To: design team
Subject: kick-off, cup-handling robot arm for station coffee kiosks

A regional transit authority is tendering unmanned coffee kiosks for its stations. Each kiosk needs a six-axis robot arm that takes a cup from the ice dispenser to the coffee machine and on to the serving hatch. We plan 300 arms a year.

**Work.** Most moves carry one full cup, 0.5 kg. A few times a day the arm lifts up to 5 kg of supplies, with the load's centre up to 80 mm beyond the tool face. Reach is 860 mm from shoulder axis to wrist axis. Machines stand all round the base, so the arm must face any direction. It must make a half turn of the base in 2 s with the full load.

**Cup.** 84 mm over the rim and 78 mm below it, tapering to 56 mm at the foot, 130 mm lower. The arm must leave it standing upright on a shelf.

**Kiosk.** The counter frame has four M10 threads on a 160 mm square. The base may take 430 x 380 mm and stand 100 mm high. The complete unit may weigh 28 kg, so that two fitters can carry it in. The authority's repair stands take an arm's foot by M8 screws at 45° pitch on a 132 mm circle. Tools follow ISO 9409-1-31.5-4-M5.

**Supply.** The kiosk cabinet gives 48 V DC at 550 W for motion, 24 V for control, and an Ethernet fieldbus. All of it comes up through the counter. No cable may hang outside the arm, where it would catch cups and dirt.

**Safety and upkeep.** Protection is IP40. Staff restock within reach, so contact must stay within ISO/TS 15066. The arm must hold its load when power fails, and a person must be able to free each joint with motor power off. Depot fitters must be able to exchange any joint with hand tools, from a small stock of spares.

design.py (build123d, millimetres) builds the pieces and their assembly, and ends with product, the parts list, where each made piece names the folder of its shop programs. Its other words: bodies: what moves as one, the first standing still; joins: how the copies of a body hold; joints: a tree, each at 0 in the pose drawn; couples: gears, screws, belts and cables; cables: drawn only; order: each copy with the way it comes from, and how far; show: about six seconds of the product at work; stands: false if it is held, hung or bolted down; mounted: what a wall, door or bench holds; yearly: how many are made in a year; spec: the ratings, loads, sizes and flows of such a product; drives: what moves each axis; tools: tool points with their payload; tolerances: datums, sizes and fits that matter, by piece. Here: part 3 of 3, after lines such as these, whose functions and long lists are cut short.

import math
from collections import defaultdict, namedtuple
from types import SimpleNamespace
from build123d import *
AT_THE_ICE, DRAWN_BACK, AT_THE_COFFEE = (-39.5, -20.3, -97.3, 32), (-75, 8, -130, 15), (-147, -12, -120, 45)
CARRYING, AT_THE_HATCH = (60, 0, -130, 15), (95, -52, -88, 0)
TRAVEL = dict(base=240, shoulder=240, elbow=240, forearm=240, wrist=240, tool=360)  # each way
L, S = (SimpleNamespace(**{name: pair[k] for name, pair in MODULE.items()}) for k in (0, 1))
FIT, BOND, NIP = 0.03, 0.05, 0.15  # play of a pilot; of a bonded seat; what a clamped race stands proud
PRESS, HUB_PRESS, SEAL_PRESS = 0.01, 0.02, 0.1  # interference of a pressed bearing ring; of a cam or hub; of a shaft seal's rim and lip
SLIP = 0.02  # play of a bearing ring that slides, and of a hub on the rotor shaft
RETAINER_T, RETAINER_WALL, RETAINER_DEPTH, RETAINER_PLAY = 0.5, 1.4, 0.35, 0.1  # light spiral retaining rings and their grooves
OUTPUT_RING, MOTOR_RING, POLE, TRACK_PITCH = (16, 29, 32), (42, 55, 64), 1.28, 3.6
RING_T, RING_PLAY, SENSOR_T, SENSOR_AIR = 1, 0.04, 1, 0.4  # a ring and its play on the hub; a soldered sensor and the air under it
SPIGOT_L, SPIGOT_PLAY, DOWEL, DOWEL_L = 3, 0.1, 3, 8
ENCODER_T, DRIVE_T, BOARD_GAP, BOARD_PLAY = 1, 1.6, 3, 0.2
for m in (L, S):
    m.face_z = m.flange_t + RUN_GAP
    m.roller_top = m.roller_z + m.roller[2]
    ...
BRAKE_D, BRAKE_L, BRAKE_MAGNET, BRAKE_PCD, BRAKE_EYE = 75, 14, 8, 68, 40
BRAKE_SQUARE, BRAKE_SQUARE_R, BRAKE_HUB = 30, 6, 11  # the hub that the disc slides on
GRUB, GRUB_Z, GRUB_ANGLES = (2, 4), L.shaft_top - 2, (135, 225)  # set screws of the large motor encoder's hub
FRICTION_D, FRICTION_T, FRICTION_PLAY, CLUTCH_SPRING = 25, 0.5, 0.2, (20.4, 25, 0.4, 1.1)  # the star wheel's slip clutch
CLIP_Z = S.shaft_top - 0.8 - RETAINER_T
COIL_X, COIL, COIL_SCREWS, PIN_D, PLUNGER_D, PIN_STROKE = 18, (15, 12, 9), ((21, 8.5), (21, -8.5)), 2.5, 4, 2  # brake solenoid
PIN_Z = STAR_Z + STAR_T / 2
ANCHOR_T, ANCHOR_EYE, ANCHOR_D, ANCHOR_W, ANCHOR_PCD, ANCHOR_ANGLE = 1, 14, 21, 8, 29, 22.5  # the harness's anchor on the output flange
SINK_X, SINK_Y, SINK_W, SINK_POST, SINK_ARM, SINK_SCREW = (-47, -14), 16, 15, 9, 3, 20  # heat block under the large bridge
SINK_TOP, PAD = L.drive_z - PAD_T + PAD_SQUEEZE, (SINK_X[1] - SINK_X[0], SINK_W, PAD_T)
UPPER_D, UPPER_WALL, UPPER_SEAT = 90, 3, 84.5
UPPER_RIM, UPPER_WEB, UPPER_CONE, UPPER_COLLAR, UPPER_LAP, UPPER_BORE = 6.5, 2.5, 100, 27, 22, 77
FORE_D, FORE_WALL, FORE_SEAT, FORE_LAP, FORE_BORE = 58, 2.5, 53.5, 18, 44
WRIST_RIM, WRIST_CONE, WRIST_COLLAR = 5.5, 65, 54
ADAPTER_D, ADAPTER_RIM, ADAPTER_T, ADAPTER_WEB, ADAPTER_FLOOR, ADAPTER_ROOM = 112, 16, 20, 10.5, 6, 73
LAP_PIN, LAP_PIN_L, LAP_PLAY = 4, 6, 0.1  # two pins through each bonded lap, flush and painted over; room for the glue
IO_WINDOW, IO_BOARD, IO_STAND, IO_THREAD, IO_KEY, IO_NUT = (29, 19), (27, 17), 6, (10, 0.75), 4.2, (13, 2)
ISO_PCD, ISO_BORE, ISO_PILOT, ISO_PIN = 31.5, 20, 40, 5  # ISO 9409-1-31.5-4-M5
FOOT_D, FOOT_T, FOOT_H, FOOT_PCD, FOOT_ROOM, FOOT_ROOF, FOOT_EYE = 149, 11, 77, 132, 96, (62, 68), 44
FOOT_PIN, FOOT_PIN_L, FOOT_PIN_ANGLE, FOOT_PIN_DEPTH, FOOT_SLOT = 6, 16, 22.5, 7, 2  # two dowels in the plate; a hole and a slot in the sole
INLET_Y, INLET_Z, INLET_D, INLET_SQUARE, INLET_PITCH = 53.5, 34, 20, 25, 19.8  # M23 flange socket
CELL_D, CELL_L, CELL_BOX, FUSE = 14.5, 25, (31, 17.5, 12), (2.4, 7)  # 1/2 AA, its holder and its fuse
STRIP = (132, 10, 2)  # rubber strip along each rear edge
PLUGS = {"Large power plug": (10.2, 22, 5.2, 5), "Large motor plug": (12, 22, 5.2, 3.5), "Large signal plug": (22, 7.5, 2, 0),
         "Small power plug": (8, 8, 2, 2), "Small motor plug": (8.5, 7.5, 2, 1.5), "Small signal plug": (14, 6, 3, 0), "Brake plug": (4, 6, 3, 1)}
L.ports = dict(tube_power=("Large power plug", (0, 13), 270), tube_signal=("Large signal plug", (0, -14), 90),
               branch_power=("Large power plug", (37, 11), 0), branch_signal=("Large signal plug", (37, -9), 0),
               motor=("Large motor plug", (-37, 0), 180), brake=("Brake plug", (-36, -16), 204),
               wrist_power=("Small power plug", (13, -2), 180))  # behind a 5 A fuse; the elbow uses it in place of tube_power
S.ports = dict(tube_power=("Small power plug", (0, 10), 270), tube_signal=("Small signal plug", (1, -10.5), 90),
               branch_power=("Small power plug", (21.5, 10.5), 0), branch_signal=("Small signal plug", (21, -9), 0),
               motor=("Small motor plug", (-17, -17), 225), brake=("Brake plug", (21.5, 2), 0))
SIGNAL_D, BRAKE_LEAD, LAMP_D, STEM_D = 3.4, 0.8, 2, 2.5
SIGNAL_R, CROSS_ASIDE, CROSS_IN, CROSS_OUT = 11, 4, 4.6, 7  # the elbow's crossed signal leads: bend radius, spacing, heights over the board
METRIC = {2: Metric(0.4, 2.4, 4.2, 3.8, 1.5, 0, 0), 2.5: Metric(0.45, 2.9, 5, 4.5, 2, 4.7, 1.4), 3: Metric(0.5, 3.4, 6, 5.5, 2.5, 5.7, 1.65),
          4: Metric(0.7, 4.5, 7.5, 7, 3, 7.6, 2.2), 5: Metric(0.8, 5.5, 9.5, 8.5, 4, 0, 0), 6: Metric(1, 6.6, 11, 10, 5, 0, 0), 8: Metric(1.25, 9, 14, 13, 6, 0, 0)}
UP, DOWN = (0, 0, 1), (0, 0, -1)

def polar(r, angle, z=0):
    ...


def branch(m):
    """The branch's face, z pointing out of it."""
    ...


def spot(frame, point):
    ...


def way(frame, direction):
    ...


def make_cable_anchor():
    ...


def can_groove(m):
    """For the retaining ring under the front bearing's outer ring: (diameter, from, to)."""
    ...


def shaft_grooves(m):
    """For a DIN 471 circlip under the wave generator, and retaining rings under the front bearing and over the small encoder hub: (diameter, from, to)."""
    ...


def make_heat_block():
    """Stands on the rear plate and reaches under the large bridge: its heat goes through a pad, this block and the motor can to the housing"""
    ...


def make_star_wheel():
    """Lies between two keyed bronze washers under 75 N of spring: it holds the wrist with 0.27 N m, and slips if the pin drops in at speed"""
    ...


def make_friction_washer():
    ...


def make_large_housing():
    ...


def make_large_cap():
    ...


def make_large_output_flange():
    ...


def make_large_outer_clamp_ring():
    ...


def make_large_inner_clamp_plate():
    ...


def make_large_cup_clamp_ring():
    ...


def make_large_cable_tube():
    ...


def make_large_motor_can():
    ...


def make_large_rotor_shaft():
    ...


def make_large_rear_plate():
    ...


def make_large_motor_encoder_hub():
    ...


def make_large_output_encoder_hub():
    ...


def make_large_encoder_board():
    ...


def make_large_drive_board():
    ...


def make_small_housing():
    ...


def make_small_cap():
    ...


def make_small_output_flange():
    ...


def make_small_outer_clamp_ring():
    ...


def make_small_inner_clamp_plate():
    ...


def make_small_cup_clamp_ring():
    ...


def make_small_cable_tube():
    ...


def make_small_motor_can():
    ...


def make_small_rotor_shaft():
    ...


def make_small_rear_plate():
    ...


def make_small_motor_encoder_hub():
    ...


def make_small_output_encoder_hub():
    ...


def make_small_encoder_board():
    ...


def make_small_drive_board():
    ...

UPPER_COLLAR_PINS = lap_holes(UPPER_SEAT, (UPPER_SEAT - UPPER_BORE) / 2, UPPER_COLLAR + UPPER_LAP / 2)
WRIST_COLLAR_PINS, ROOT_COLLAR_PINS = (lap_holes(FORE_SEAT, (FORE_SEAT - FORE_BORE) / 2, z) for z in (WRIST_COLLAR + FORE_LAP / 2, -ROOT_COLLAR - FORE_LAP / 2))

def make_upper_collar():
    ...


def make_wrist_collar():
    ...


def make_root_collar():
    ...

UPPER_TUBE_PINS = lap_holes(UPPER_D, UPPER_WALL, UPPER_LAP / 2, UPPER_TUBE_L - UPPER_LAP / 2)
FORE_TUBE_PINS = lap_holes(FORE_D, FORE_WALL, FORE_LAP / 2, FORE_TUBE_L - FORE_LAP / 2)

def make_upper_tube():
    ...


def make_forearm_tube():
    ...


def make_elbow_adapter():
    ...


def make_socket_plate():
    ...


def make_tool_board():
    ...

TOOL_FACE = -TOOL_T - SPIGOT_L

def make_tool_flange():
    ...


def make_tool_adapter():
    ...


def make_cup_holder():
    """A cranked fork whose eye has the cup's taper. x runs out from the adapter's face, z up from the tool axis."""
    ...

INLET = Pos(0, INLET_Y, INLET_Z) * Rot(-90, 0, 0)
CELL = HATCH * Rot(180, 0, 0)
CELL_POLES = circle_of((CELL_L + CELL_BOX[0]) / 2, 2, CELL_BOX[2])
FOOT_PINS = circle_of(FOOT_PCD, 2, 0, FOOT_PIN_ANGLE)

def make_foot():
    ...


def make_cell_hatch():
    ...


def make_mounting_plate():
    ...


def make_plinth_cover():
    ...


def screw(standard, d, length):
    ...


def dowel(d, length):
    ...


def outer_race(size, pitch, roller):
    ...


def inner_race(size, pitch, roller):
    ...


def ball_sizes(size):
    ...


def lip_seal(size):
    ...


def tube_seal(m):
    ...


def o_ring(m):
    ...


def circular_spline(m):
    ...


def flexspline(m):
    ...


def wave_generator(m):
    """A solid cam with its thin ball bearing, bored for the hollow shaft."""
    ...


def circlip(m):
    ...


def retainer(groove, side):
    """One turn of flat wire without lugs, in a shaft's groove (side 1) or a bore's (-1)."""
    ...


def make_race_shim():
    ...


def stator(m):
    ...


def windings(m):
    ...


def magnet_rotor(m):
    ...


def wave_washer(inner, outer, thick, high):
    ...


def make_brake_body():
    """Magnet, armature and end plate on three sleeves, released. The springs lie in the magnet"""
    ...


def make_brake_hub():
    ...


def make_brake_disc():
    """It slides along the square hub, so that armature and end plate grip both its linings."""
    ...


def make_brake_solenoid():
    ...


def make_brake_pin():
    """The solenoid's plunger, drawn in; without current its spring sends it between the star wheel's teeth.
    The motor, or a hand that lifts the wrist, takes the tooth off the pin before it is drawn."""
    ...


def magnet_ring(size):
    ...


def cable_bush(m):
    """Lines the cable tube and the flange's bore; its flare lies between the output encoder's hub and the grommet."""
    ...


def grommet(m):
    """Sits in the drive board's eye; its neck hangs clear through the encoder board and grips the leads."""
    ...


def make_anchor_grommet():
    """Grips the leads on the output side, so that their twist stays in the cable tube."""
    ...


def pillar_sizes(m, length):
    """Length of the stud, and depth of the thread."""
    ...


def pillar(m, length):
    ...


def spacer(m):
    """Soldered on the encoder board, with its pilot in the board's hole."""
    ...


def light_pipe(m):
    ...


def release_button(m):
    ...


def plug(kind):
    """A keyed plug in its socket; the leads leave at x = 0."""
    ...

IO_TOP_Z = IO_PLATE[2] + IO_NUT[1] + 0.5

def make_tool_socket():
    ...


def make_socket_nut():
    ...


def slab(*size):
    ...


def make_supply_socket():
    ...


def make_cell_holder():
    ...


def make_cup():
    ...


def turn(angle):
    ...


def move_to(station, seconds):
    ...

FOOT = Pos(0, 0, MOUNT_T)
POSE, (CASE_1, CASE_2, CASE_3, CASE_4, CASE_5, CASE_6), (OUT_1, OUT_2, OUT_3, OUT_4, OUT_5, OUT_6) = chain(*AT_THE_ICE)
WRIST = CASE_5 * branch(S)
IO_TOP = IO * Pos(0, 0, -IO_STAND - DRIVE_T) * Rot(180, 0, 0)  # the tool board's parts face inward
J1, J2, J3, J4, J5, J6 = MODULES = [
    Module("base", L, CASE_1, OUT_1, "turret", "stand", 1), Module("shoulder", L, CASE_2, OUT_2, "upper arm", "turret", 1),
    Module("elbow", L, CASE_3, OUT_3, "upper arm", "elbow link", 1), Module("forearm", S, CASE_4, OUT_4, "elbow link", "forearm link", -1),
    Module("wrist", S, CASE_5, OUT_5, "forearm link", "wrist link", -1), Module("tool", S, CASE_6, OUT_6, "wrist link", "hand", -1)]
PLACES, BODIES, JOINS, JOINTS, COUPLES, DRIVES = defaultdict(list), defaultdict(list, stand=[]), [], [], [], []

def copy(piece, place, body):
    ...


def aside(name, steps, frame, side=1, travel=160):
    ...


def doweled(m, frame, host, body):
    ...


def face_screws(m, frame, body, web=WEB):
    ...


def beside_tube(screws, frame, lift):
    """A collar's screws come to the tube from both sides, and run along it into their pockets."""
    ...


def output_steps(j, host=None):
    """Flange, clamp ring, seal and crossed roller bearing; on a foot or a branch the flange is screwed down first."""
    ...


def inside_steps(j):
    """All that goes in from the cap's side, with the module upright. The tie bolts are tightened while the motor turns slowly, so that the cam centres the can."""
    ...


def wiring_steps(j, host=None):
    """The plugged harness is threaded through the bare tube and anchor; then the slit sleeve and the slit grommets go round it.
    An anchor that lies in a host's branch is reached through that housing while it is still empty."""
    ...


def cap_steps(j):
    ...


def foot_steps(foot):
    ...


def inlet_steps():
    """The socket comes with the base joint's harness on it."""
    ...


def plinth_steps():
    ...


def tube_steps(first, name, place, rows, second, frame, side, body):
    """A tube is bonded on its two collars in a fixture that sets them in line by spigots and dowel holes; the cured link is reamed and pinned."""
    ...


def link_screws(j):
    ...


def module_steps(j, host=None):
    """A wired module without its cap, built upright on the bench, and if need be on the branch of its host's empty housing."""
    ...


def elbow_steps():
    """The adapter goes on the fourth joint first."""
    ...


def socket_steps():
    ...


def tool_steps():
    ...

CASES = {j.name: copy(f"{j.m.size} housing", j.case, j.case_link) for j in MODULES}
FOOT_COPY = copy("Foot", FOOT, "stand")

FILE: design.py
SHOULDER, ELBOW = CASE_2 * branch(L), CASE_3 * branch(L)
ORDER = [
    *foot_steps(FOOT_COPY), *output_steps(J1, FOOT_COPY),
    *aside("shoulder module", [{"put": [CASES["base"]]}, *module_steps(J2, J1)], CASE_1),
    *inside_steps(J1), *inlet_steps(), *wiring_steps(J1), *plinth_steps(),
    doweled(L, SHOULDER, CASES["shoulder"], "upper arm"),
    *aside("upper tube", tube_steps(copy("Upper collar", SHOULDER, "upper arm"), "Upper tube", SHOULDER * Pos(0, 0, UPPER_COLLAR), UPPER_TUBE_PINS,
                                    copy("Upper collar", ELBOW, "upper arm"), SHOULDER, 1, "upper arm"), SHOULDER),
    *beside_tube(face_screws(L, SHOULDER, "upper arm", UPPER_WEB), SHOULDER, 40),
    *aside("elbow module", [*module_steps(J3), doweled(L, ELBOW, CASES["elbow"], "upper arm")], ELBOW, -1),
    *beside_tube(face_screws(L, ELBOW, "upper arm", UPPER_WEB), ELBOW, 40),
    *elbow_steps(),
    *aside("forearm tube", tube_steps(copy("Root collar", OUT_4, "forearm link"), "Forearm tube", WRIST * Pos(0, 0, WRIST_COLLAR), FORE_TUBE_PINS,
                                      copy("Wrist collar", WRIST, "forearm link"), OUT_4, -1, "forearm link"), OUT_4, -1),
    *beside_tube(link_screws(J4), OUT_4 * Rot(180, 0, 0), 40),
    *aside("wrist modules", [*output_steps(J6), *aside("wrist module", [{"put": [CASES["tool"]]}, *module_steps(J5, J6)], CASE_6),
                             *inside_steps(J6), *wiring_steps(J6), doweled(S, WRIST, CASES["wrist"], "forearm link")], WRIST, -1),
    *beside_tube(face_screws(S, WRIST, "forearm link"), WRIST, 70),
    *socket_steps(),
    *(step for j in MODULES for step in cap_steps(j)),  # only when all sections are plugged and the arm has been run
    *tool_steps(),
]


# ---------------------------------------------------------------- harness

def run(body, frame, *stations):
    return [[body, spot(frame, point), way(frame, direction)] for point, direction in stations]


def backwards(stations):
    return [[body, point, tuple(-v for v in direction)] for body, point, direction in reversed(stations)]


def from_port(j, port, pin=0):
    kind, mouth, angle = j.m.ports[port]
    height = max(PLUGS[kind][2] / 2, SIGNAL_D / 2 + 0.2 if "signal" in port else 0)
    return run(j.case_link, j.case * Pos(*mouth, j.m.drive_top) * turn(angle), ((0, pin * PLUGS[kind][3], height), (1, 0, 0)))


def through_tube(j, pin):
    """From the drive board down the cable tube, where the lead takes the joint's twist between two grommets. Pin 0 is the signal bundle."""
    m, power = j.m, "wrist_power" if j is J3 else "tube_power"
    side = -1 if j is J3 else 1  # the signal bundle lies on the side from which it comes
    x, y = (pin * (m.core + 0.2), 1.5 * side) if pin else (0, -1.1 * side)
    return [*from_port(j, power if pin else "tube_signal", pin), *run(j.case_link, j.case, ((x, y, m.encoder_z), DOWN)),
            *run(j.out_link, j.case, ((x, y, m.anchor_z - ANCHOR_T), DOWN))]


def to_branch(j, pin, beyond=False):
    """From the drive board down beside the motor, and if need be on into a link's tube."""
    m, port = j.m, "branch_power" if pin else "branch_signal"
    y = m.ports[port][1][1] + pin * PLUGS[m.ports[port][0]][3]
    stations = [((m.drop_x, y, m.track_z - 0.5), DOWN), ((m.drop_x, y, m.drop_z), DOWN)]
    if beyond:
        stations.append(((m.branch_x + 3, y, m.branch_z + pin * 6), (1, 0, 0)))
    return from_port(j, port, pin) + run(j.case_link, j.case, *stations)


def into_elbow():
    """The bus enters a large module by the socket at its tube. The elbow is fed from its branch, so this lead crosses the board."""
    (tube_x, tube_y), (x, y) = (L.ports[port][1] for port in ("tube_signal", "branch_signal"))
    y, z, inward = y - CROSS_ASIDE, L.drive_top + CROSS_IN, (-1, 0, 0)
    stations = [((L.branch_x + 3, y, L.branch_z), inward), ((L.drop_x, y, L.drop_z), UP), ((L.drop_x, y, z - SIGNAL_R), UP),
                ((x, y, z), inward), ((tube_x + SIGNAL_R, tube_y + SIGNAL_R, z), inward)]
    return run(J3.case_link, J3.case, *stations) + backwards(from_port(J3, "tube_signal"))


def out_of_elbow():
    """The bus leaves by the socket at the branch, and loops back over the power plug to the cable tube."""
    (x, y), z = L.ports["branch_signal"][1], L.drive_top + CROSS_OUT
    stations = [((x + SIGNAL_R, y + SIGNAL_R, z - SIGNAL_D / 2), (0, 1, 0.2)), ((x, y + 2 * SIGNAL_R, z), (-1, 0, 0)), ((SIGNAL_R, CROSS_ASIDE, z), polar(1, 200))]
    return from_port(J3, "branch_signal") + run(J3.case_link, J3.case, *stations) + through_tube(J3, 0)[1:]


def cable(d, colour, stations):
    return {"d": d, "finish": f"{colour} plastic", "through": stations}


def harness(pin, colour):
    thick, thin = (L.core, S.core) if pin else (SIGNAL_D, SIGNAL_D)
    inlet = run("stand", FOOT * INLET, ((8 * pin, -3 if pin else 3, -12), UP))
    arriving, leaving = (backwards(to_branch(J3, pin, True)), through_tube(J3, pin)) if pin else (into_elbow(), out_of_elbow())
    sections = [(thick, through_tube(J1, pin) + inlet), (thick, to_branch(J1, pin) + backwards(through_tube(J2, pin))),
                (thick, to_branch(J2, pin, True) + arriving), (thin, leaving + backwards(to_branch(J4, pin))),
                (thin, through_tube(J5, pin) + backwards(to_branch(J6, pin)))]
    if pin:
        sections.append((thin, through_tube(J4, pin) + backwards(to_branch(J5, pin, True))))
    else:
        ahead, behind = (run(J4.out_link, IO_TOP * turn(a), ((IO_BOARD[0] / 2, 0, SIGNAL_D / 2 + 0.2), (-1, 0, 0))) for a in (0, 180))
        sections += [(thin, through_tube(J4, pin) + behind), (thin, to_branch(J5, pin, True) + ahead)]
    return [cable(d, colour, stations) for d, stations in sections]


def module_leads(j):
    m, leads = j.m, []
    rise = m.clamp_pcd / 2 - 0.5
    for pin, colour in ((-1, "yellow"), (0, "blue"), (1, "white")):
        y, z = pin * (m.lead + 0.1), m.stack_z + m.stack + m.winding / 2
        stations = [*run(j.case_link, j.case * turn(m.notch_angle), ((m.stator / 2 - m.rim, y, z), (1, 0, 0)), ((rise, y, m.rear_top), UP)),
                    *run(j.case_link, j.case * turn(m.lead_angle), ((rise, y, m.encoder_z), UP))]
        leads.append(cable(m.lead, colour, stations + backwards(from_port(j, "motor", pin))))
    for pin, colour in ((-0.5, "orange"), (0.5, "brown")):
        if m is L:
            stations = run(j.case_link, j.case * turn(m.ports["brake"][2]), ((BRAKE_D / 2, pin, m.rear_top + 6), (1, 0, 0)), ((m.pillar_r, pin, m.encoder_z), UP))
        else:
            stations = run(j.case_link, j.case, ((COIL_X + COIL[0] - 3, pin, PIN_Z + COIL[2] / 2), UP))
        leads.append(cable(BRAKE_LEAD, colour, stations + backwards(from_port(j, "brake", pin))))
    return leads


def cell_leads():
    """With slack to draw the hatch out."""
    return [cable(BRAKE_LEAD, colour, [*run("stand", FOOT * CELL, ((x, y, z + fuse), UP)), *run("stand", FOOT, ((side * 34, 0, INLET_Z - 14), (0, 1, 0))),
                                       *run("stand", FOOT * INLET, ((side * 6, 3, -12), UP))])
            for (x, y, z), fuse, side, colour in zip(CELL_POLES, (FUSE[1], 0), (1, -1), ("red", "black"))]


# ---------------------------------------------------------------- bill of pieces

CREAM, ALU, STAINLESS = "#e6e1d6", "aluminium 6061-T6", "stainless steel 304"
# Cap screws are class 12.9. At 3.3 kN each, the twelve M3 between elbow adapter and fourth joint carry 190 N m by friction.
# The housings are heat treated to T6, which their threads need.
SCREWS = {"Clamp plate screw, thread lock": ("ISO10642", 4, 10), "Rear plate screw, thread lock": ("ISO4762", 3, 10), "Brake screw, thread lock": ("ISO4762", 3, 14),
          "Solenoid screw, thread lock": ("ISO4762", 2, 4), "Adapter screw, thread lock": ("ISO4762", 4, 16), "Link screw, thread lock": ("ISO4762", 3, 12),
          "Socket screw": ("ISO7380", 2.5, 8), "Cover screw": ("ISO7380", 3, 6), "Foot screw": ("ISO4762", 8, 20),
          "Tool screw, thread lock": ("ISO4762", 5, 20), "Holder screw, thread lock": ("ISO4762", 4, 20), "Plinth screw": ("ISO7380", 3, 16),
          "Anchor screw, thread lock": ("ISO7380", 3, 6), "Heat block screw, thread lock": ("ISO4762", 3, SINK_SCREW), "Ring set screw, thread lock": ("ISO4026", *GRUB)}
for m in (L, S):
    SCREWS |= {f"{m.size} flange screw, thread lock": ("ISO4762", m.face_m, m.face_screw), f"{m.size} bearing screw, thread lock": ("ISO4762", m.face_m, m.clamp_screw),
               f"{m.size} spline screw, thread lock": ("ISO4762", m.face_m, m.spline_screw), f"{m.size} cup screw, thread lock": ("ISO4762", m.boss_m, m.boss_screw),
               f"{m.size} tie bolt, thread lock": ("ISO4762", m.face_m, m.tie_screw), f"{m.size} board screw, thread lock": ("ISO7380", m.cap_m, 10), f"{m.size} cap screw": ("ISO7380", m.cap_m, 6)}


def made(name, material, finish):
    return {name: {"folder": name.lower().replace(" ", "_"), "material": material, "finish": finish}}


def bought(name, sold_as, material, finish, grams, **more):
    return {name: {"bought": sold_as, "material": material, "finish": finish, "grams": grams, **more}}


def thread(male, d, pitch, start, end):
    return {"male": male, "d": d, "pitch": pitch, "from": [0, 0, start], "to": [0, 0, end]}


def spiral_ring(name, seat, d):
    return bought(name, f"spiral retaining ring (circlip without lugs) for a {seat} of {d}, {RETAINER_WALL} x {RETAINER_T}", "spring steel", "bright steel",
                  round(0.017 * d, 1), flexible=True)

def module_pieces(m):
    size, k = m.size, m is S

    def by(sizes):
        return " x ".join(map(str, sizes))

    gear = f"strain wave reducer, high-torque cup component set {m.gear}, {m.ratio} to 1, spline {m.spline} h6, cam bored {m.shaft_end} H6, " \
           + "{} N m at 2000 rpm, {} lasting, {} at peak".format(*m.gear_torque)
    motor = f"frameless torque motor {m.stator} x {m.stack}, bore {m.rotor_bore}, {m.motor_torque} N m, 48 V"
    roller = f"crossed roller bearing {by(m.roller)}, split outer ring, {(24.3, 8.36)[k]} kN"
    ball = f"thin section ball bearing {m.ball_name}-2RS C3, {by(m.ball)}"
    steady = f"thin section ball bearing {m.tube_ball_name}, {by(m.tube_ball)}"
    clamp = ("steel C45", "alloy steel 42CrMo4")[k]
    pieces = {f"{size} O-ring": {"bought": f"ORING {m.spline}x1", "material": "rubber NBR"}}
    for name, material, finish in [
            ("housing", "aluminium A356", f"{CREAM} paint"), ("cap", "PC-ABS", f"{CREAM} plastic"), ("output flange", "aluminium 7075-T6", "anodised aluminium"),
            ("outer clamp ring", clamp, "blackened steel"), ("inner clamp plate", clamp, "blackened steel"), ("cup clamp ring", "steel C45", "blackened steel"),
            ("cable tube", STAINLESS, "stainless steel"), ("motor can", ALU, "aluminium"), ("rotor shaft", "alloy steel 42CrMo4", "ground steel"),
            ("rear plate", ALU, "aluminium"), ("encoder board", "FR4", "green"), ("drive board", "FR4", "green")]:
        pieces |= made(f"{size} {name}", material, finish)
    for name, sold_as, material, finish, grams in [
            ("circular spline", gear, "cast iron", "grey steel", (210, 45)), ("flexspline", gear, "alloy steel", "bright steel", (84, 18)),
            ("wave generator", gear, "bearing steel", "bright steel", (112, 23)), ("stator", motor, "laminated silicon steel", "steel", (190, 39.6)),
            ("stator windings", motor, "copper, potted", "copper", (130, 43)), ("magnet rotor", motor, "steel ring with neodymium magnets", "nickel", (128, 24.5)),
            ("crossed roller outer ring", roller, "bearing steel", "ground steel", (173, 70.7)), ("crossed roller inner ring", roller, "bearing steel", "ground steel", (127, 49.3)),
            ("rotor bearing outer ring", ball, "bearing steel", "ground steel", (12, 3.3)), ("rotor bearing inner ring", ball, "bearing steel", "ground steel", (10, 2.6)),
            ("tube bearing outer ring", steady, "bearing steel", "ground steel", (2, 0.8)), ("tube bearing inner ring", steady, "bearing steel", "ground steel", (1.5, 0.6)),
            ("tube seal", f"rotary shaft seal {by(m.tube_seal)}, type G, nbr", "rubber NBR", "black rubber", (1.3, 0.5)),
            ("output seal", f"rotary shaft seal {by(m.lip)}, type G, nbr", "rubber NBR", "black rubber", (9, 4)),
            ("input seal", f"rotary shaft seal {by(m.seal)}, type G, nbr", "rubber NBR", "black rubber", (2.5, 1)),
            ("cable bush", f"slit PTFE sleeve for a bore of {m.tube_bore}, cut to {m.track_z - m.anchor_z - 1:.0f}, one end flared", "PTFE", "white plastic", (2.9, 1.1)),
            ("grommet", f"slit sleeve grommet for a hole of {m.eye[1]} in {DRIVE_T} thick, bore {m.bundle}", "silicone rubber", "black rubber", (0.8, 0.6)),
            ("board spacer", f"surface-mount spacer with pilot, through hole for M{m.cap_m}, {m.spacer[0]} x {BOARD_GAP}", "tinned steel", "bright steel", (0.5, 0.4)),
            ("light pipe", f"light pipe with head {LAMP_D} x {m.top - m.drive_top - 1.5:.0f}", "PC", "dark grey plastic", (0.05, 0.04)),
            ("release button", f"tact switch 4.2 x 3.2, {m.stem_l:.1f} high, 12 V 50 mA", "PA6", "light grey plastic", (0.2, 0.15))]:
        pieces |= bought(f"{size} {name}", sold_as, material, finish, grams[k])
    pieces |= spiral_ring(f"{size} shaft retaining ring", "shaft", m.ball[0]) | spiral_ring(f"{size} bore retaining ring", "bore", m.ball[1])
    pieces |= bought(f"{size} wave washer", f"wave spring washer for bearing {m.ball_name}, {m.washer[1]} x {m.washer[0]} x {m.washer[2]}, {(50, 15)[k]} N",
                     "spring steel", "bright steel", (0.9, 0.2)[k], flexible=True)
    pieces |= bought(f"{size} circlip", f"shaft circlip DIN 471 {m.shaft_end} x {m.clip[1]}", "spring steel", "blackened steel", (1.6, 1.1)[k], flexible=True)
    for name, length in (("board pillar", m.board_pillar), ("cap pillar", m.cap_pillar)):
        (stud, deep), pitch = pillar_sizes(m, length), METRIC[m.cap_m].pitch
        pieces |= bought(f"{size} {name}", f"male-female hexagon standoff M{m.cap_m} x {length} + {stud:g}, {m.pillar_af} across flats, brass", "brass", "nickel",
                         round(0.007 * m.pillar_af ** 2 * length, 1), threads=[thread(True, m.cap_m, pitch, 0, -stud), thread(False, m.cap_m, pitch, length, length - deep)])
    return pieces


BRAKE = f"slim spring-applied brake 1.7 N m, 24 V 9 W, square hub bored {L.shaft_end}, {BRAKE_D} x {BRAKE_L}"
SOLENOID = "pull solenoid 24 V, 1 W holding, 12 W for 0.1 s, 0.6 N, frame {} x {} x {}, stroke {}, return spring 0.35 N".format(*COIL, PIN_STROKE)
NONIUS = f"axial nonius magnet ring {{}} x {{}} x {RING_T}, {{}} pole pairs of {POLE}, two tracks, for iC-MU"
PIECES = {
    **module_pieces(L), **module_pieces(S), **made("Star wheel", "spring steel", "blackened steel"),
    **made("Mounting plate", "mild steel S235", "zinc steel"), **made("Plinth cover", STAINLESS, "brushed stainless steel"), **made("Foot", ALU, f"{CREAM} paint"),
    **made("Upper collar", ALU, f"{CREAM} paint"), **made("Upper tube", ALU, f"{CREAM} paint"), **made("Elbow adapter", ALU, f"{CREAM} paint"),
    **made("Root collar", ALU, f"{CREAM} paint"), **made("Forearm tube", ALU, f"{CREAM} paint"), **made("Wrist collar", ALU, f"{CREAM} paint"),
    **made("Socket plate", ALU, "black paint"), **made("Tool board", "FR4", "green"), **made("Tool flange", ALU, "anodised aluminium"),
    **made("Tool adapter", ALU, "anodised aluminium"), **made("Cup holder", "aluminium 5052-H32", "#2b2d30 paint"), **made("Cell hatch", STAINLESS, "stainless steel"),
    **made("Friction washer", "phosphor bronze", "bronze"), **made("Cable anchor", STAINLESS, "stainless steel"), **made("Heat block", ALU, "aluminium"),
    **made("Large motor encoder hub", "steel C45", "blackened steel"), **made("Large output encoder hub", "steel C45", "blackened steel"),
    **made("Small motor encoder hub", "steel C45", "blackened steel"), **made("Small output encoder hub", "steel C45", "blackened steel"),
    **{name: {"bought": f"{standard} M{d}x{length}", "finish": "zinc steel"} for name, (standard, d, length) in SCREWS.items()},
    "Dowel": {"bought": f"ISO2338 {DOWEL}x{DOWEL_L}"}, "Short dowel": {"bought": f"ISO2338 {DOWEL}x5"}, "Tool dowel": {"bought": f"ISO2338 {ISO_PIN}x10"},
    "Lap pin": {"bought": f"ISO2338 {LAP_PIN}x{LAP_PIN_L}", "finish": f"{CREAM} paint"}, "Foot dowel": {"bought": f"ISO2338 {FOOT_PIN}x{FOOT_PIN_L}"},
    **bought("Motor encoder ring", NONIUS.format(*MOTOR_RING), "steel with a bonded ferrite layer", "black steel", 5.6),
    **bought("Output encoder ring", NONIUS.format(*OUTPUT_RING), "steel with a bonded ferrite layer", "black steel", 2.6),
    **bought("Race shim", f"precision shim ring {S.roller[0]} x {S.lip[0] - 1}, 0.08 to 0.2 thick in steps of 0.02, chosen to fit", "spring steel", "bright steel", 0.25),
    **spiral_ring("Hub retaining ring", "shaft", S.shaft_end),
    **bought("Brake body", BRAKE, "mild steel S235", "zinc steel", 255), **bought("Brake hub", BRAKE, "steel", "steel", 36),
    **bought("Brake disc", BRAKE, "steel disc with linings", "black linings", 16),
    **bought("Brake solenoid", SOLENOID, "zinc steel", "zinc steel", 10), **bought("Brake pin", SOLENOID, "hardened steel", "steel", 1.1),
    **bought("Clutch spring", "wave spring washer {1} x {0} x {2}, free height 1.8, 75 N at {3}".format(*CLUTCH_SPRING), "spring steel", "bright steel", 0.5, flexible=True),
    **bought("Anchor grommet", f"slit cable grommet for a hole of {ANCHOR_EYE} in {ANCHOR_T} thick, bore {L.bundle}", "silicone rubber", "black rubber", 0.4),
    **bought("Thermal pad", "soft insulating thermal gap pad {} x {} x {}, 3 W/mK, self-adhesive".format(*PAD), "silicone", "grey rubber", 2.8),
    **bought("Edge strip", "self-adhesive rubber strip {1} x {2}, cut to {0}".format(*STRIP), "rubber EPDM", "black rubber", 3),
    **bought("Socket nut", "panel nut M{} x {}, {} across flats, {} thick".format(*IO_THREAD, *IO_NUT), "brass", "black steel", 1.1,
             threads=[thread(False, *IO_THREAD, 0, IO_NUT[1])]),
    **bought("Large power plug", "XT30PW connector with plug, 2 pins, 15 A", "PA6", "yellow plastic", 2.5),
    **bought("Large motor plug", "MR30PW connector with plug, 3 pins, 15 A", "PA6", "yellow plastic", 3),
    **bought("Large signal plug", "Pico-Lock 1.5 connector with plug, 12 pins, 2.5 A", "PA6", "black plastic", 0.5),
    **bought("Small power plug", "Pico-Lock 2.0 connector with plug, 2 pins, 6.5 A", "PA6", "black plastic", 0.3),
    **bought("Small motor plug", "Pico-Lock 1.5 connector with plug, 3 pins, 3.5 A", "PA6", "black plastic", 0.3),
    **bought("Small signal plug", "JST SH connector with plug, 12 pins, 1 A", "PA6", "white plastic", 0.3),
    **bought("Brake plug", "JST SH connector with plug, 2 pins, 1 A", "PA6", "white plastic", 0.1),
    **bought("Tool socket", "circular connector M8 A, 4 pins, rear mount with a flat, board pins, 30 V, 3 A", "brass", "black plastic", 5, threads=[thread(True, *IO_THREAD, 0, IO_TOP_Z)]),
    **bought("Supply socket", "circular connector M23 hybrid, square flange, 2 x 28 A + PE + 12 signal pins", "zinc", "nickel", 55),
    **bought("Cell holder", "battery holder 1 x 1/2 AA, solder tags, adhesive back", "tinned steel contacts in nylon", "black plastic", 4),
    **bought("Cell fuse", "axial fuse 125 mA, fast, 2.4 x 7, in a shrink sleeve", "tinned copper leads on ceramic", "green plastic", 0.2),
    **bought("Backup cell", "primary lithium cell ER14250, 3.6 V 1.2 Ah", "steel", "purple plastic", 10),
    **bought("Cup", "PET cup 14 oz", "PET", "clear", 12, prop=True),
}

if __name__ == "__main__":
    def every(name, piece=None):
        piece = screw(*SCREWS[name]) if piece is None else piece
        return [place * piece for place in PLACES[name]]

    assembly = Compound(children=[
        *every("Mounting plate", make_mounting_plate()),  # Mounting plate
        *every("Plinth cover", make_plinth_cover()),  # Plinth cover
        *every("Foot", make_foot()),  # Foot
        *every("Cell hatch", make_cell_hatch()),  # Cell hatch
        *every("Upper collar", make_upper_collar()),  # Upper collar
        *every("Upper tube", make_upper_tube()),  # Upper tube
        *every("Elbow adapter", make_elbow_adapter()),  # Elbow adapter
        *every("Root collar", make_root_collar()),  # Root collar
        *every("Forearm tube", make_forearm_tube()),  # Forearm tube
        *every("Wrist collar", make_wrist_collar()),  # Wrist collar
        *every("Socket plate", make_socket_plate()),  # Socket plate
        *every("Tool board", make_tool_board()),  # Tool board
        *every("Tool flange", make_tool_flange()),  # Tool flange
        *every("Tool adapter", make_tool_adapter()),  # Tool adapter
        *every("Cup holder", make_cup_holder()),  # Cup holder
        *every("Star wheel", make_star_wheel()),  # Star wheel
        *every("Friction washer", make_friction_washer()),  # Friction washer
        *every("Cable anchor", make_cable_anchor()),  # Cable anchor
        *every("Heat block", make_heat_block()),  # Heat block
        *every("Large housing", make_large_housing()),  # Large housing
        *every("Large cap", make_large_cap()),  # Large cap
        *every("Large output flange", make_large_output_flange()),  # Large output flange
        *every("Large outer clamp ring", make_large_outer_clamp_ring()),  # Large outer clamp ring
        *every("Large inner clamp plate", make_large_inner_clamp_plate()),  # Large inner clamp plate
        *every("Large cup clamp ring", make_large_cup_clamp_ring()),  # Large cup clamp ring
        *every("Large cable tube", make_large_cable_tube()),  # Large cable tube
        *every("Large motor can", make_large_motor_can()),  # Large motor can
        *every("Large rotor shaft", make_large_rotor_shaft()),  # Large rotor shaft
        *every("Large rear plate", make_large_rear_plate()),  # Large rear plate
        *every("Large motor encoder hub", make_large_motor_encoder_hub()),  # Large motor encoder hub
        *every("Large output encoder hub", make_large_output_encoder_hub()),  # Large output encoder hub
        *every("Large encoder board", make_large_encoder_board()),  # Large encoder board
        *every("Large drive board", make_large_drive_board()),  # Large drive board
        *every("Large crossed roller outer ring", outer_race(L.roller, L.roller_pitch, L.roller_d)),  # Large crossed roller outer ring
        *every("Large crossed roller inner ring", inner_race(L.roller, L.roller_pitch, L.roller_d)),  # Large crossed roller inner ring
        *every("Large output seal", lip_seal(L.lip)),  # Large output seal
        *every("Large input seal", lip_seal(L.seal)),  # Large input seal
        *every("Large O-ring", o_ring(L)),  # Large O-ring
        *every("Large circular spline", circular_spline(L)),  # Large circular spline
        *every("Large flexspline", flexspline(L)),  # Large flexspline
        *every("Large wave generator", wave_generator(L)),  # Large wave generator
        *every("Large circlip", circlip(L)),  # Large circlip
        *every("Large stator", stator(L)),  # Large stator
        *every("Large stator windings", windings(L)),  # Large stator windings
        *every("Large magnet rotor", magnet_rotor(L)),  # Large magnet rotor
        *every("Large rotor bearing outer ring", outer_race(*ball_sizes(L.ball))),  # Large rotor bearing outer ring
        *every("Large rotor bearing inner ring", inner_race(*ball_sizes(L.ball))),  # Large rotor bearing inner ring
        *every("Large tube bearing outer ring", outer_race(*ball_sizes(L.tube_ball))),  # Large tube bearing outer ring
        *every("Large tube bearing inner ring", inner_race(*ball_sizes(L.tube_ball))),  # Large tube bearing inner ring
        *every("Large tube seal", tube_seal(L)),  # Large tube seal
        *every("Large wave washer", wave_washer(*L.washer)),  # Large wave washer
        *every("Large shaft retaining ring", retainer(shaft_grooves(L)[1], 1)),  # Large shaft retaining ring
        *every("Large bore retaining ring", retainer(can_groove(L), -1)),  # Large bore retaining ring
        *every("Large cable bush", cable_bush(L)),  # Large cable bush
        *every("Large grommet", grommet(L)),  # Large grommet
        *every("Large board pillar", pillar(L, L.board_pillar)),  # Large board pillar
        *every("Large cap pillar", pillar(L, L.cap_pillar)),  # Large cap pillar
        *every("Large board spacer", spacer(L)),  # Large board spacer
        *every("Large light pipe", light_pipe(L)),  # Large light pipe
        *every("Large release button", release_button(L)),  # Large release button
        *every("Large power plug", plug("Large power plug")),  # Large power plug
        *every("Large motor plug", plug("Large motor plug")),  # Large motor plug
        *every("Large signal plug", plug("Large signal plug")),  # Large signal plug
        *every("Large flange screw, thread lock"),  # Large flange screw, thread lock
        *every("Large bearing screw, thread lock"),  # Large bearing screw, thread lock
        *every("Large spline screw, thread lock"),  # Large spline screw, thread lock
        *every("Large cup screw, thread lock"),  # Large cup screw, thread lock
        *every("Large tie bolt, thread lock"),  # Large tie bolt, thread lock
        *every("Large board screw, thread lock"),  # Large board screw, thread lock
        *every("Large cap screw"),  # Large cap screw
        *every("Small housing", make_small_housing()),  # Small housing
        *every("Small cap", make_small_cap()),  # Small cap
        *every("Small output flange", make_small_output_flange()),  # Small output flange
        *every("Small outer clamp ring", make_small_outer_clamp_ring()),  # Small outer clamp ring
        *every("Small inner clamp plate", make_small_inner_clamp_plate()),  # Small inner clamp plate
        *every("Small cup clamp ring", make_small_cup_clamp_ring()),  # Small cup clamp ring
        *every("Small cable tube", make_small_cable_tube()),  # Small cable tube
        *every("Small motor can", make_small_motor_can()),  # Small motor can
        *every("Small rotor shaft", make_small_rotor_shaft()),  # Small rotor shaft
        *every("Small rear plate", make_small_rear_plate()),  # Small rear plate
        *every("Small motor encoder hub", make_small_motor_encoder_hub()),  # Small motor encoder hub
        *every("Small output encoder hub", make_small_output_encoder_hub()),  # Small output encoder hub
        *every("Small encoder board", make_small_encoder_board()),  # Small encoder board
        *every("Small drive board", make_small_drive_board()),  # Small drive board
        *every("Small crossed roller outer ring", outer_race(S.roller, S.roller_pitch, S.roller_d)),  # Small crossed roller outer ring
        *every("Small crossed roller inner ring", inner_race(S.roller, S.roller_pitch, S.roller_d)),  # Small crossed roller inner ring
        *every("Small output seal", lip_seal(S.lip)),  # Small output seal
        *every("Small input seal", lip_seal(S.seal)),  # Small input seal
        *every("Small O-ring", o_ring(S)),  # Small O-ring
        *every("Small circular spline", circular_spline(S)),  # Small circular spline
        *every("Small flexspline", flexspline(S)),  # Small flexspline
        *every("Small wave generator", wave_generator(S)),  # Small wave generator
        *every("Small circlip", circlip(S)),  # Small circlip
        *every("Small stator", stator(S)),  # Small stator
        *every("Small stator windings", windings(S)),  # Small stator windings
        *every("Small magnet rotor", magnet_rotor(S)),  # Small magnet rotor
        *every("Small rotor bearing outer ring", outer_race(*ball_sizes(S.ball))),  # Small rotor bearing outer ring
        *every("Small rotor bearing inner ring", inner_race(*ball_sizes(S.ball))),  # Small rotor bearing inner ring
        *every("Small tube bearing outer ring", outer_race(*ball_sizes(S.tube_ball))),  # Small tube bearing outer ring
        *every("Small tube bearing inner ring", inner_race(*ball_sizes(S.tube_ball))),  # Small tube bearing inner ring
        *every("Small tube seal", tube_seal(S)),  # Small tube seal
        *every("Small wave washer", wave_washer(*S.washer)),  # Small wave washer
        *every("Small shaft retaining ring", retainer(shaft_grooves(S)[1], 1)),  # Small shaft retaining ring
        *every("Small bore retaining ring", retainer(can_groove(S), -1)),  # Small bore retaining ring
        *every("Small cable bush", cable_bush(S)),  # Small cable bush
        *every("Small grommet", grommet(S)),  # Small grommet
        *every("Small board pillar", pillar(S, S.board_pillar)),  # Small board pillar
        *every("Small cap pillar", pillar(S, S.cap_pillar)),  # Small cap pillar
        *every("Small board spacer", spacer(S)),  # Small board spacer
        *every("Small light pipe", light_pipe(S)),  # Small light pipe
        *every("Small release button", release_button(S)),  # Small release button
        *every("Small power plug", plug("Small power plug")),  # Small power plug
        *every("Small motor plug", plug("Small motor plug")),  # Small motor plug
        *every("Small signal plug", plug("Small signal plug")),  # Small signal plug
        *every("Small flange screw, thread lock"),  # Small flange screw, thread lock
        *every("Small bearing screw, thread lock"),  # Small bearing screw, thread lock
        *every("Small spline screw, thread lock"),  # Small spline screw, thread lock
        *every("Small cup screw, thread lock"),  # Small cup screw, thread lock
        *every("Small tie bolt, thread lock"),  # Small tie bolt, thread lock
        *every("Small board screw, thread lock"),  # Small board screw, thread lock
        *every("Small cap screw"),  # Small cap screw
        *every("Motor encoder ring", magnet_ring(MOTOR_RING)),  # Motor encoder ring
        *every("Output encoder ring", magnet_ring(OUTPUT_RING)),  # Output encoder ring
        *every("Hub retaining ring", retainer(shaft_grooves(S)[2], 1)),  # Hub retaining ring
        *every("Race shim", make_race_shim()),  # Race shim
        *every("Brake body", make_brake_body()),  # Brake body
        *every("Brake disc", make_brake_disc()),  # Brake disc
        *every("Brake hub", make_brake_hub()),  # Brake hub
        *every("Clutch spring", wave_washer(*CLUTCH_SPRING)),  # Clutch spring
        *every("Brake solenoid", make_brake_solenoid()),  # Brake solenoid
        *every("Brake pin", make_brake_pin()),  # Brake pin
        *every("Tool socket", make_tool_socket()),  # Tool socket
        *every("Socket nut", make_socket_nut()),  # Socket nut
        *every("Anchor grommet", make_anchor_grommet()),  # Anchor grommet
        *every("Thermal pad", slab(*PAD)),  # Thermal pad
        *every("Edge strip", slab(*STRIP)),  # Edge strip
        *every("Supply socket", make_supply_socket()),  # Supply socket
        *every("Cell holder", make_cell_holder()),  # Cell holder
        *every("Cup", make_cup()),  # Cup
        *every("Brake plug", plug("Brake plug")),  # Brake plug
        *every("Backup cell", dowel(CELL_D, CELL_L)),  # Backup cell
        *every("Cell fuse", dowel(*FUSE)),  # Cell fuse
        *every("Dowel", dowel(DOWEL, DOWEL_L)),  # Dowel
        *every("Short dowel", dowel(DOWEL, 5)),  # Short dowel
        *every("Tool dowel", dowel(ISO_PIN, 10)),  # Tool dowel
        *every("Foot dowel", dowel(FOOT_PIN, FOOT_PIN_L)),  # Foot dowel
        *every("Lap pin", dowel(LAP_PIN, LAP_PIN_L)),  # Lap pin
        *every("Plinth screw"),  # Plinth screw
        *every("Anchor screw, thread lock"),  # Anchor screw, thread lock
        *every("Heat block screw, thread lock"),  # Heat block screw, thread lock
        *every("Ring set screw, thread lock"),  # Ring set screw, thread lock
        *every("Clamp plate screw, thread lock"),  # Clamp plate screw, thread lock
        *every("Rear plate screw, thread lock"),  # Rear plate screw, thread lock
        *every("Brake screw, thread lock"),  # Brake screw, thread lock
        *every("Solenoid screw, thread lock"),  # Solenoid screw, thread lock
        *every("Adapter screw, thread lock"),  # Adapter screw, thread lock
        *every("Link screw, thread lock"),  # Link screw, thread lock
        *every("Socket screw"),  # Socket screw
        *every("Cover screw"),  # Cover screw
        *every("Foot screw"),  # Foot screw
        *every("Tool screw, thread lock"),  # Tool screw, thread lock
        *every("Holder screw, thread lock"),  # Holder screw, thread lock
    ])


def on_round(d, z):
    return polar(d / 2, 170, z)


def seat_tolerances(m):
    """The seats that keep cup, wave generator and cable tube in line with the circular spline, nip the output bearing,
    set the encoders' air gaps, and centre a module on the next"""
    at, race, ring_seat = on_round, m.roller_z + m.roller[2] / 2, m.track_z - RING_T
    outer, inner, pilot = at(m.roller[1], race), at(m.seat_d, race), at(m.spline, m.shelf_z + 2)
    rear, front = at(m.stator + BOND, m.can_top - 0.3), at(m.ball[0] + PRESS, m.front_z + 2)
    hub_face = m.brake_z + BRAKE_HUB if m is L else CLIP_Z
    keyed, pressed = at(m.shaft_end, hub_face + (1 if m is L else -1)), at(m.tube - SLIP - HUB_PRESS, m.tube_top - 2)
    return {
        f"{m.size} housing": {"general": "ISO 2768-mK", "datums": [at(m.shoulder + 4, m.roller_top), outer], "features": [
            {"at": outer, "size": "H7"}, {"at": at(m.spline, m.spline_z + 1.5), "size": "H7", "position": 0.025},
            {"at": at(m.roller[1] + 2, m.roller_z + NIP), "place": 0.025}, {"at": at(m.ring_d, m.ring_z + 2), "size": "H9"},
            {"at": at(m.spline + 4, m.shelf_z), "place": 0.05}, {"at": spot(branch(m), at(m.spigot, -2)), "size": "H7"}]},
        f"{m.size} output flange": {"general": "ISO 2768-fH", "datums": [at(m.roller[0] + 4, m.roller_z - m.shim), inner], "features": [
            {"at": inner, "size": "h6" if m is L else "js6"}, {"at": at(m.boss_bore - FIT, m.boss_z + 1), "size": "js6", "position": 0.025},
            {"at": at(m.tube, m.tube_z + 5), "size": "H7", "position": 0.025}, {"at": at((m.tube + m.tube_bore) / 2, m.tube_z), "place": 0.05},
            {"at": at(m.roller[0] - 3, m.seat_top), "place": 0.02}, spigot_fit(m, -1.5)]},
        f"{m.size} outer clamp ring": {"general": "ISO 2768-fH", "features": [
            {"at": at(m.ring_d - 0.1, m.ring_z + 2), "size": "h8"}, {"at": at(m.lip[1], m.ring_z + 2), "size": "H8"}]},
        f"{m.size} motor can": {"general": "ISO 2768-fH", "datums": [at(m.spline + 6, m.shelf_z), pilot], "features": [
            {"at": pilot, "size": "H6"}, {"at": at(m.ball[1] - PRESS, m.front_z + 2), "size": "JS6", "position": 0.012},
            {"at": at(m.stator + BOND, m.stack_z + 2), "size": "JS6", "position": 0.02}, {"at": at(m.seal[1], m.seal_top - 1), "size": "H8"},
            {"at": at(m.ball[1] - 1, m.front_top), "place": 0.03}, {"at": at(m.ball[1] + RETAINER_DEPTH, m.retainer_z), "place": 0.03},
            {"at": at(m.stator + 3, m.can_top), "place": 0.05}]},
        f"{m.size} rear plate": {"general": "ISO 2768-fH", "datums": [at(m.stator + 3, m.can_top), rear], "features": [
            {"at": rear, "size": "js6"}, {"at": at(m.ball[1] + SLIP, m.back_z + 2), "size": "JS6", "position": 0.012}]},
        f"{m.size} rotor shaft": {"general": "ISO 2768-fH", "datums": [at(m.ball[0] + 1, m.front_top), front], "features": [
            {"at": front, "size": "h5"}, {"at": at(m.shaft_end + HUB_PRESS, m.spline_z + 2), "size": "js5", "position": 0.01},
            {"at": at(m.ball[0] + PRESS, m.back_z + 2), "size": "h5", "position": 0.01}, {"at": at(m.shaft_end - SLIP, m.brake_z + 2), "size": "h6"},
            {"at": at(m.ball[0] - RETAINER_DEPTH, m.retainer_z), "place": 0.03}, {"at": at(m.shaft_end + 0.3, m.brake_z), "place": 0.05},
            {"at": at(m.tube_ball[1] - PRESS, m.steady_z + 1.5), "size": "JS5", "position": 0.01}]},
        f"{m.size} cable tube": {"general": "ISO 2768-fH", "datums": [at(m.tube_bore + 0.3, m.tube_z)], "features": [
            {"at": at(m.tube - SLIP, m.steady_z), "size": "js5"}, {"at": at(m.tube_bore + 0.3, m.tube_top), "place": 0.05}]},
        f"{m.size} motor encoder hub": {"general": "ISO 2768-fH", "datums": [at(m.shaft_end + 4, hub_face), keyed], "features": [
            {"at": keyed, "size": "H8"}, {"at": at(MOTOR_RING[0] - RING_PLAY, ring_seat + 0.15), "size": "h8", "position": 0.05},
            {"at": at(MOTOR_RING[0] + 4, ring_seat), "place": 0.05}]},
        f"{m.size} output encoder hub": {"general": "ISO 2768-fH", "features": [
            {"at": pressed, "size": "H6"}, {"at": at(OUTPUT_RING[0] - RING_PLAY, ring_seat + 0.4), "size": "h8"}]}}


def spigot_fit(m, z, bore=False):
    return {"at": on_round(m.spigot - SPIGOT_PLAY * (not bore), z), "size": "H7" if bore else "h7"}


def lap_fits(seat, pins, bore=False):
    """A glue line of 0.05 to 0.1."""
    return [{"at": on_round(seat - LAP_PLAY * (not bore), z), "size": "H8" if bore else "h8"} for _, _, z in pins[0].mouths]


# ISO 9409-1: pilot 40 h8, bore 20 H7, pin hole 5 H7
ISO_FITS = [{"at": on_round(ISO_PILOT - SLIP, TOOL_FACE + 1.5), "size": [SLIP - 0.039, SLIP]}, {"at": on_round(ISO_BORE, TOOL_FACE + 3), "size": "H7"},
            {"at": (ISO_PCD / 2, 0, TOOL_FACE + 3), "d": ISO_PIN, "size": "H7"}]
LINK_FITS = {"Foot": [spigot_fit(L, FOOT_H - 2, True), {"at": (*FOOT_PINS[0][:2], 3), "d": FOOT_PIN + SLIP, "size": "H7"}],
             "Upper collar": [spigot_fit(L, -1.5), *lap_fits(UPPER_SEAT, UPPER_COLLAR_PINS)], "Upper tube": lap_fits(UPPER_SEAT, UPPER_TUBE_PINS, True),
             "Elbow adapter": [spigot_fit(L, -2, True), spigot_fit(S, -ADAPTER_T - 1.5)],
             "Root collar": [spigot_fit(S, -2, True), *lap_fits(FORE_SEAT, ROOT_COLLAR_PINS)], "Forearm tube": lap_fits(FORE_SEAT, FORE_TUBE_PINS, True),
             "Wrist collar": [spigot_fit(S, -1.5), *lap_fits(FORE_SEAT, WRIST_COLLAR_PINS)],
             "Tool flange": [spigot_fit(S, -2, True), *ISO_FITS], "Tool adapter": [{"at": on_round(ISO_PILOT, TOOL_FACE + 1.5), "size": "H7"}]}
TOLERANCES = {**seat_tolerances(L), **seat_tolerances(S), **{name: {"general": "ISO 2768-mK", "features": fits} for name, fits in LINK_FITS.items()},
              "Heat block": {"general": "ISO 2768-mK", "datums": [(SINK_X[0] + 1, SINK_Y, L.rear_top)], "features": [{"at": (SINK_X[1] - 5, SINK_Y, SINK_TOP), "place": 0.05}]},
              "together": [["Upper tube", "Upper collar"], ["Forearm tube", "Root collar"], ["Forearm tube", "Wrist collar"]]}


product = {
    "name": "Six-axis modular robot arm for a coffee kiosk",
    "yearly": 300,
    "pieces": PIECES,
    "bodies": dict(BODIES),
    "joins": JOINS,
    # The ranges are the arm's own; on this plinth the controller must keep the shoulder within 95 degrees of upright, and the tool off the counter.
    "joints": sorted(JOINTS, key=lambda joint: ("rotor" in joint["name"], list(TRAVEL).index(joint["name"].split()[0]))),
    "couples": COUPLES,
    "drives": sorted(DRIVES, key=lambda drive: list(TRAVEL).index(drive["joint"])),
    # The payload is the flange's, with its centre up to 80 mm out (just under 10 N m on the forearm joint, 104 on the shoulder); the holder carries one full cup.
    "tools": [{"on": "Tool flange-1", "at": spot(OUT_6, (0, 0, TOOL_FACE)), "payload_kg": 5}],
    # Rails, through the M23 socket in the foot; the controller's cabinet holds the supplies, their fuses, the braking resistor and the stop relay
    #   24 V brakes, 1 A: a wire of its own in the grey bundle. The coils pull in one after another, and hold at 2.3 W (discs) and 1 W (pins).
    #   24 V logic and tool, 1.5 A on two wires: in the grey bundle, with the two bus pairs and the tool's RS-485 pair. It stays on at a stop.
    #   5 V, 0.3 A in each module: from the drive board's converter, through the stacking connector, to both sensors and to the 3.3 V of the logic.
    #   3.6 V encoder backup, under 1 mA: from the cell in the foot through its fuse to the socket's terminals, and on in the grey bundle.
    #   Earth: the socket's shell to the foot, and a wire in the grey bundle to each housing, by one board pillar. The rails are isolated from it.
    # The stop relay cuts the motor rail and the brake rail by separate contacts; a turning motor can't feed the coils, so the brakes close without firmware.
    # A release button, pressed with a pen, switches the logic's 24 V on to its own coil: each joint can be freed with the motor rail off, and in a power cut from a 24 V battery.
    # In each module: motor - three phase leads (10 A rms rated and 13 at peak in a large module, 1.6 and 2.8 in a small) - bridge on the drive board;
    # brake or solenoid - two leads - its switch on the drive board; both encoder rings - sensors on the encoder board - stacking connector.
    # The bus reaches each node at its port 0: by the tube's socket in a large module, by the branch's in a small one.
    # Each section is made and tested with its plugs, which pass the bare cable tube and the anchor end on, one at a time (without its socket the large power plug
    # is 11.4 across corners and the small one 7.2, for bores of 13 and 8); slit sleeve and grommets go round it afterwards, and the caps go on last.
    "cables": [*harness(-0.5, "black"), *harness(0.5, "red"), *harness(0, "grey"), *(lead for j in MODULES for lead in module_leads(j)), *cell_leads()],
    "order": ORDER,
    "show": [move_to(DRAWN_BACK, 0.7), move_to(AT_THE_COFFEE, 0.9), move_to(AT_THE_COFFEE, 0.4), move_to(CARRYING, 2.2), move_to(AT_THE_HATCH, 1), move_to(AT_THE_ICE, 1.5)],
    "tolerances": TOLERANCES,
    "stands": False,
    "mounted": ["Mounting plate-1"],
    # 17.5 kg of arm, and an estimated 6.5 kg of plate, plinth cover, adapter and holder
    "spec": {"grams": 24000, "volts": 48, "watts": 550, "ip": 40, "mates": [["Tool flange-1", f"PCD {ISO_PCD}"], ["Foot-1", f"PCD {FOOT_PCD}"]]},
}
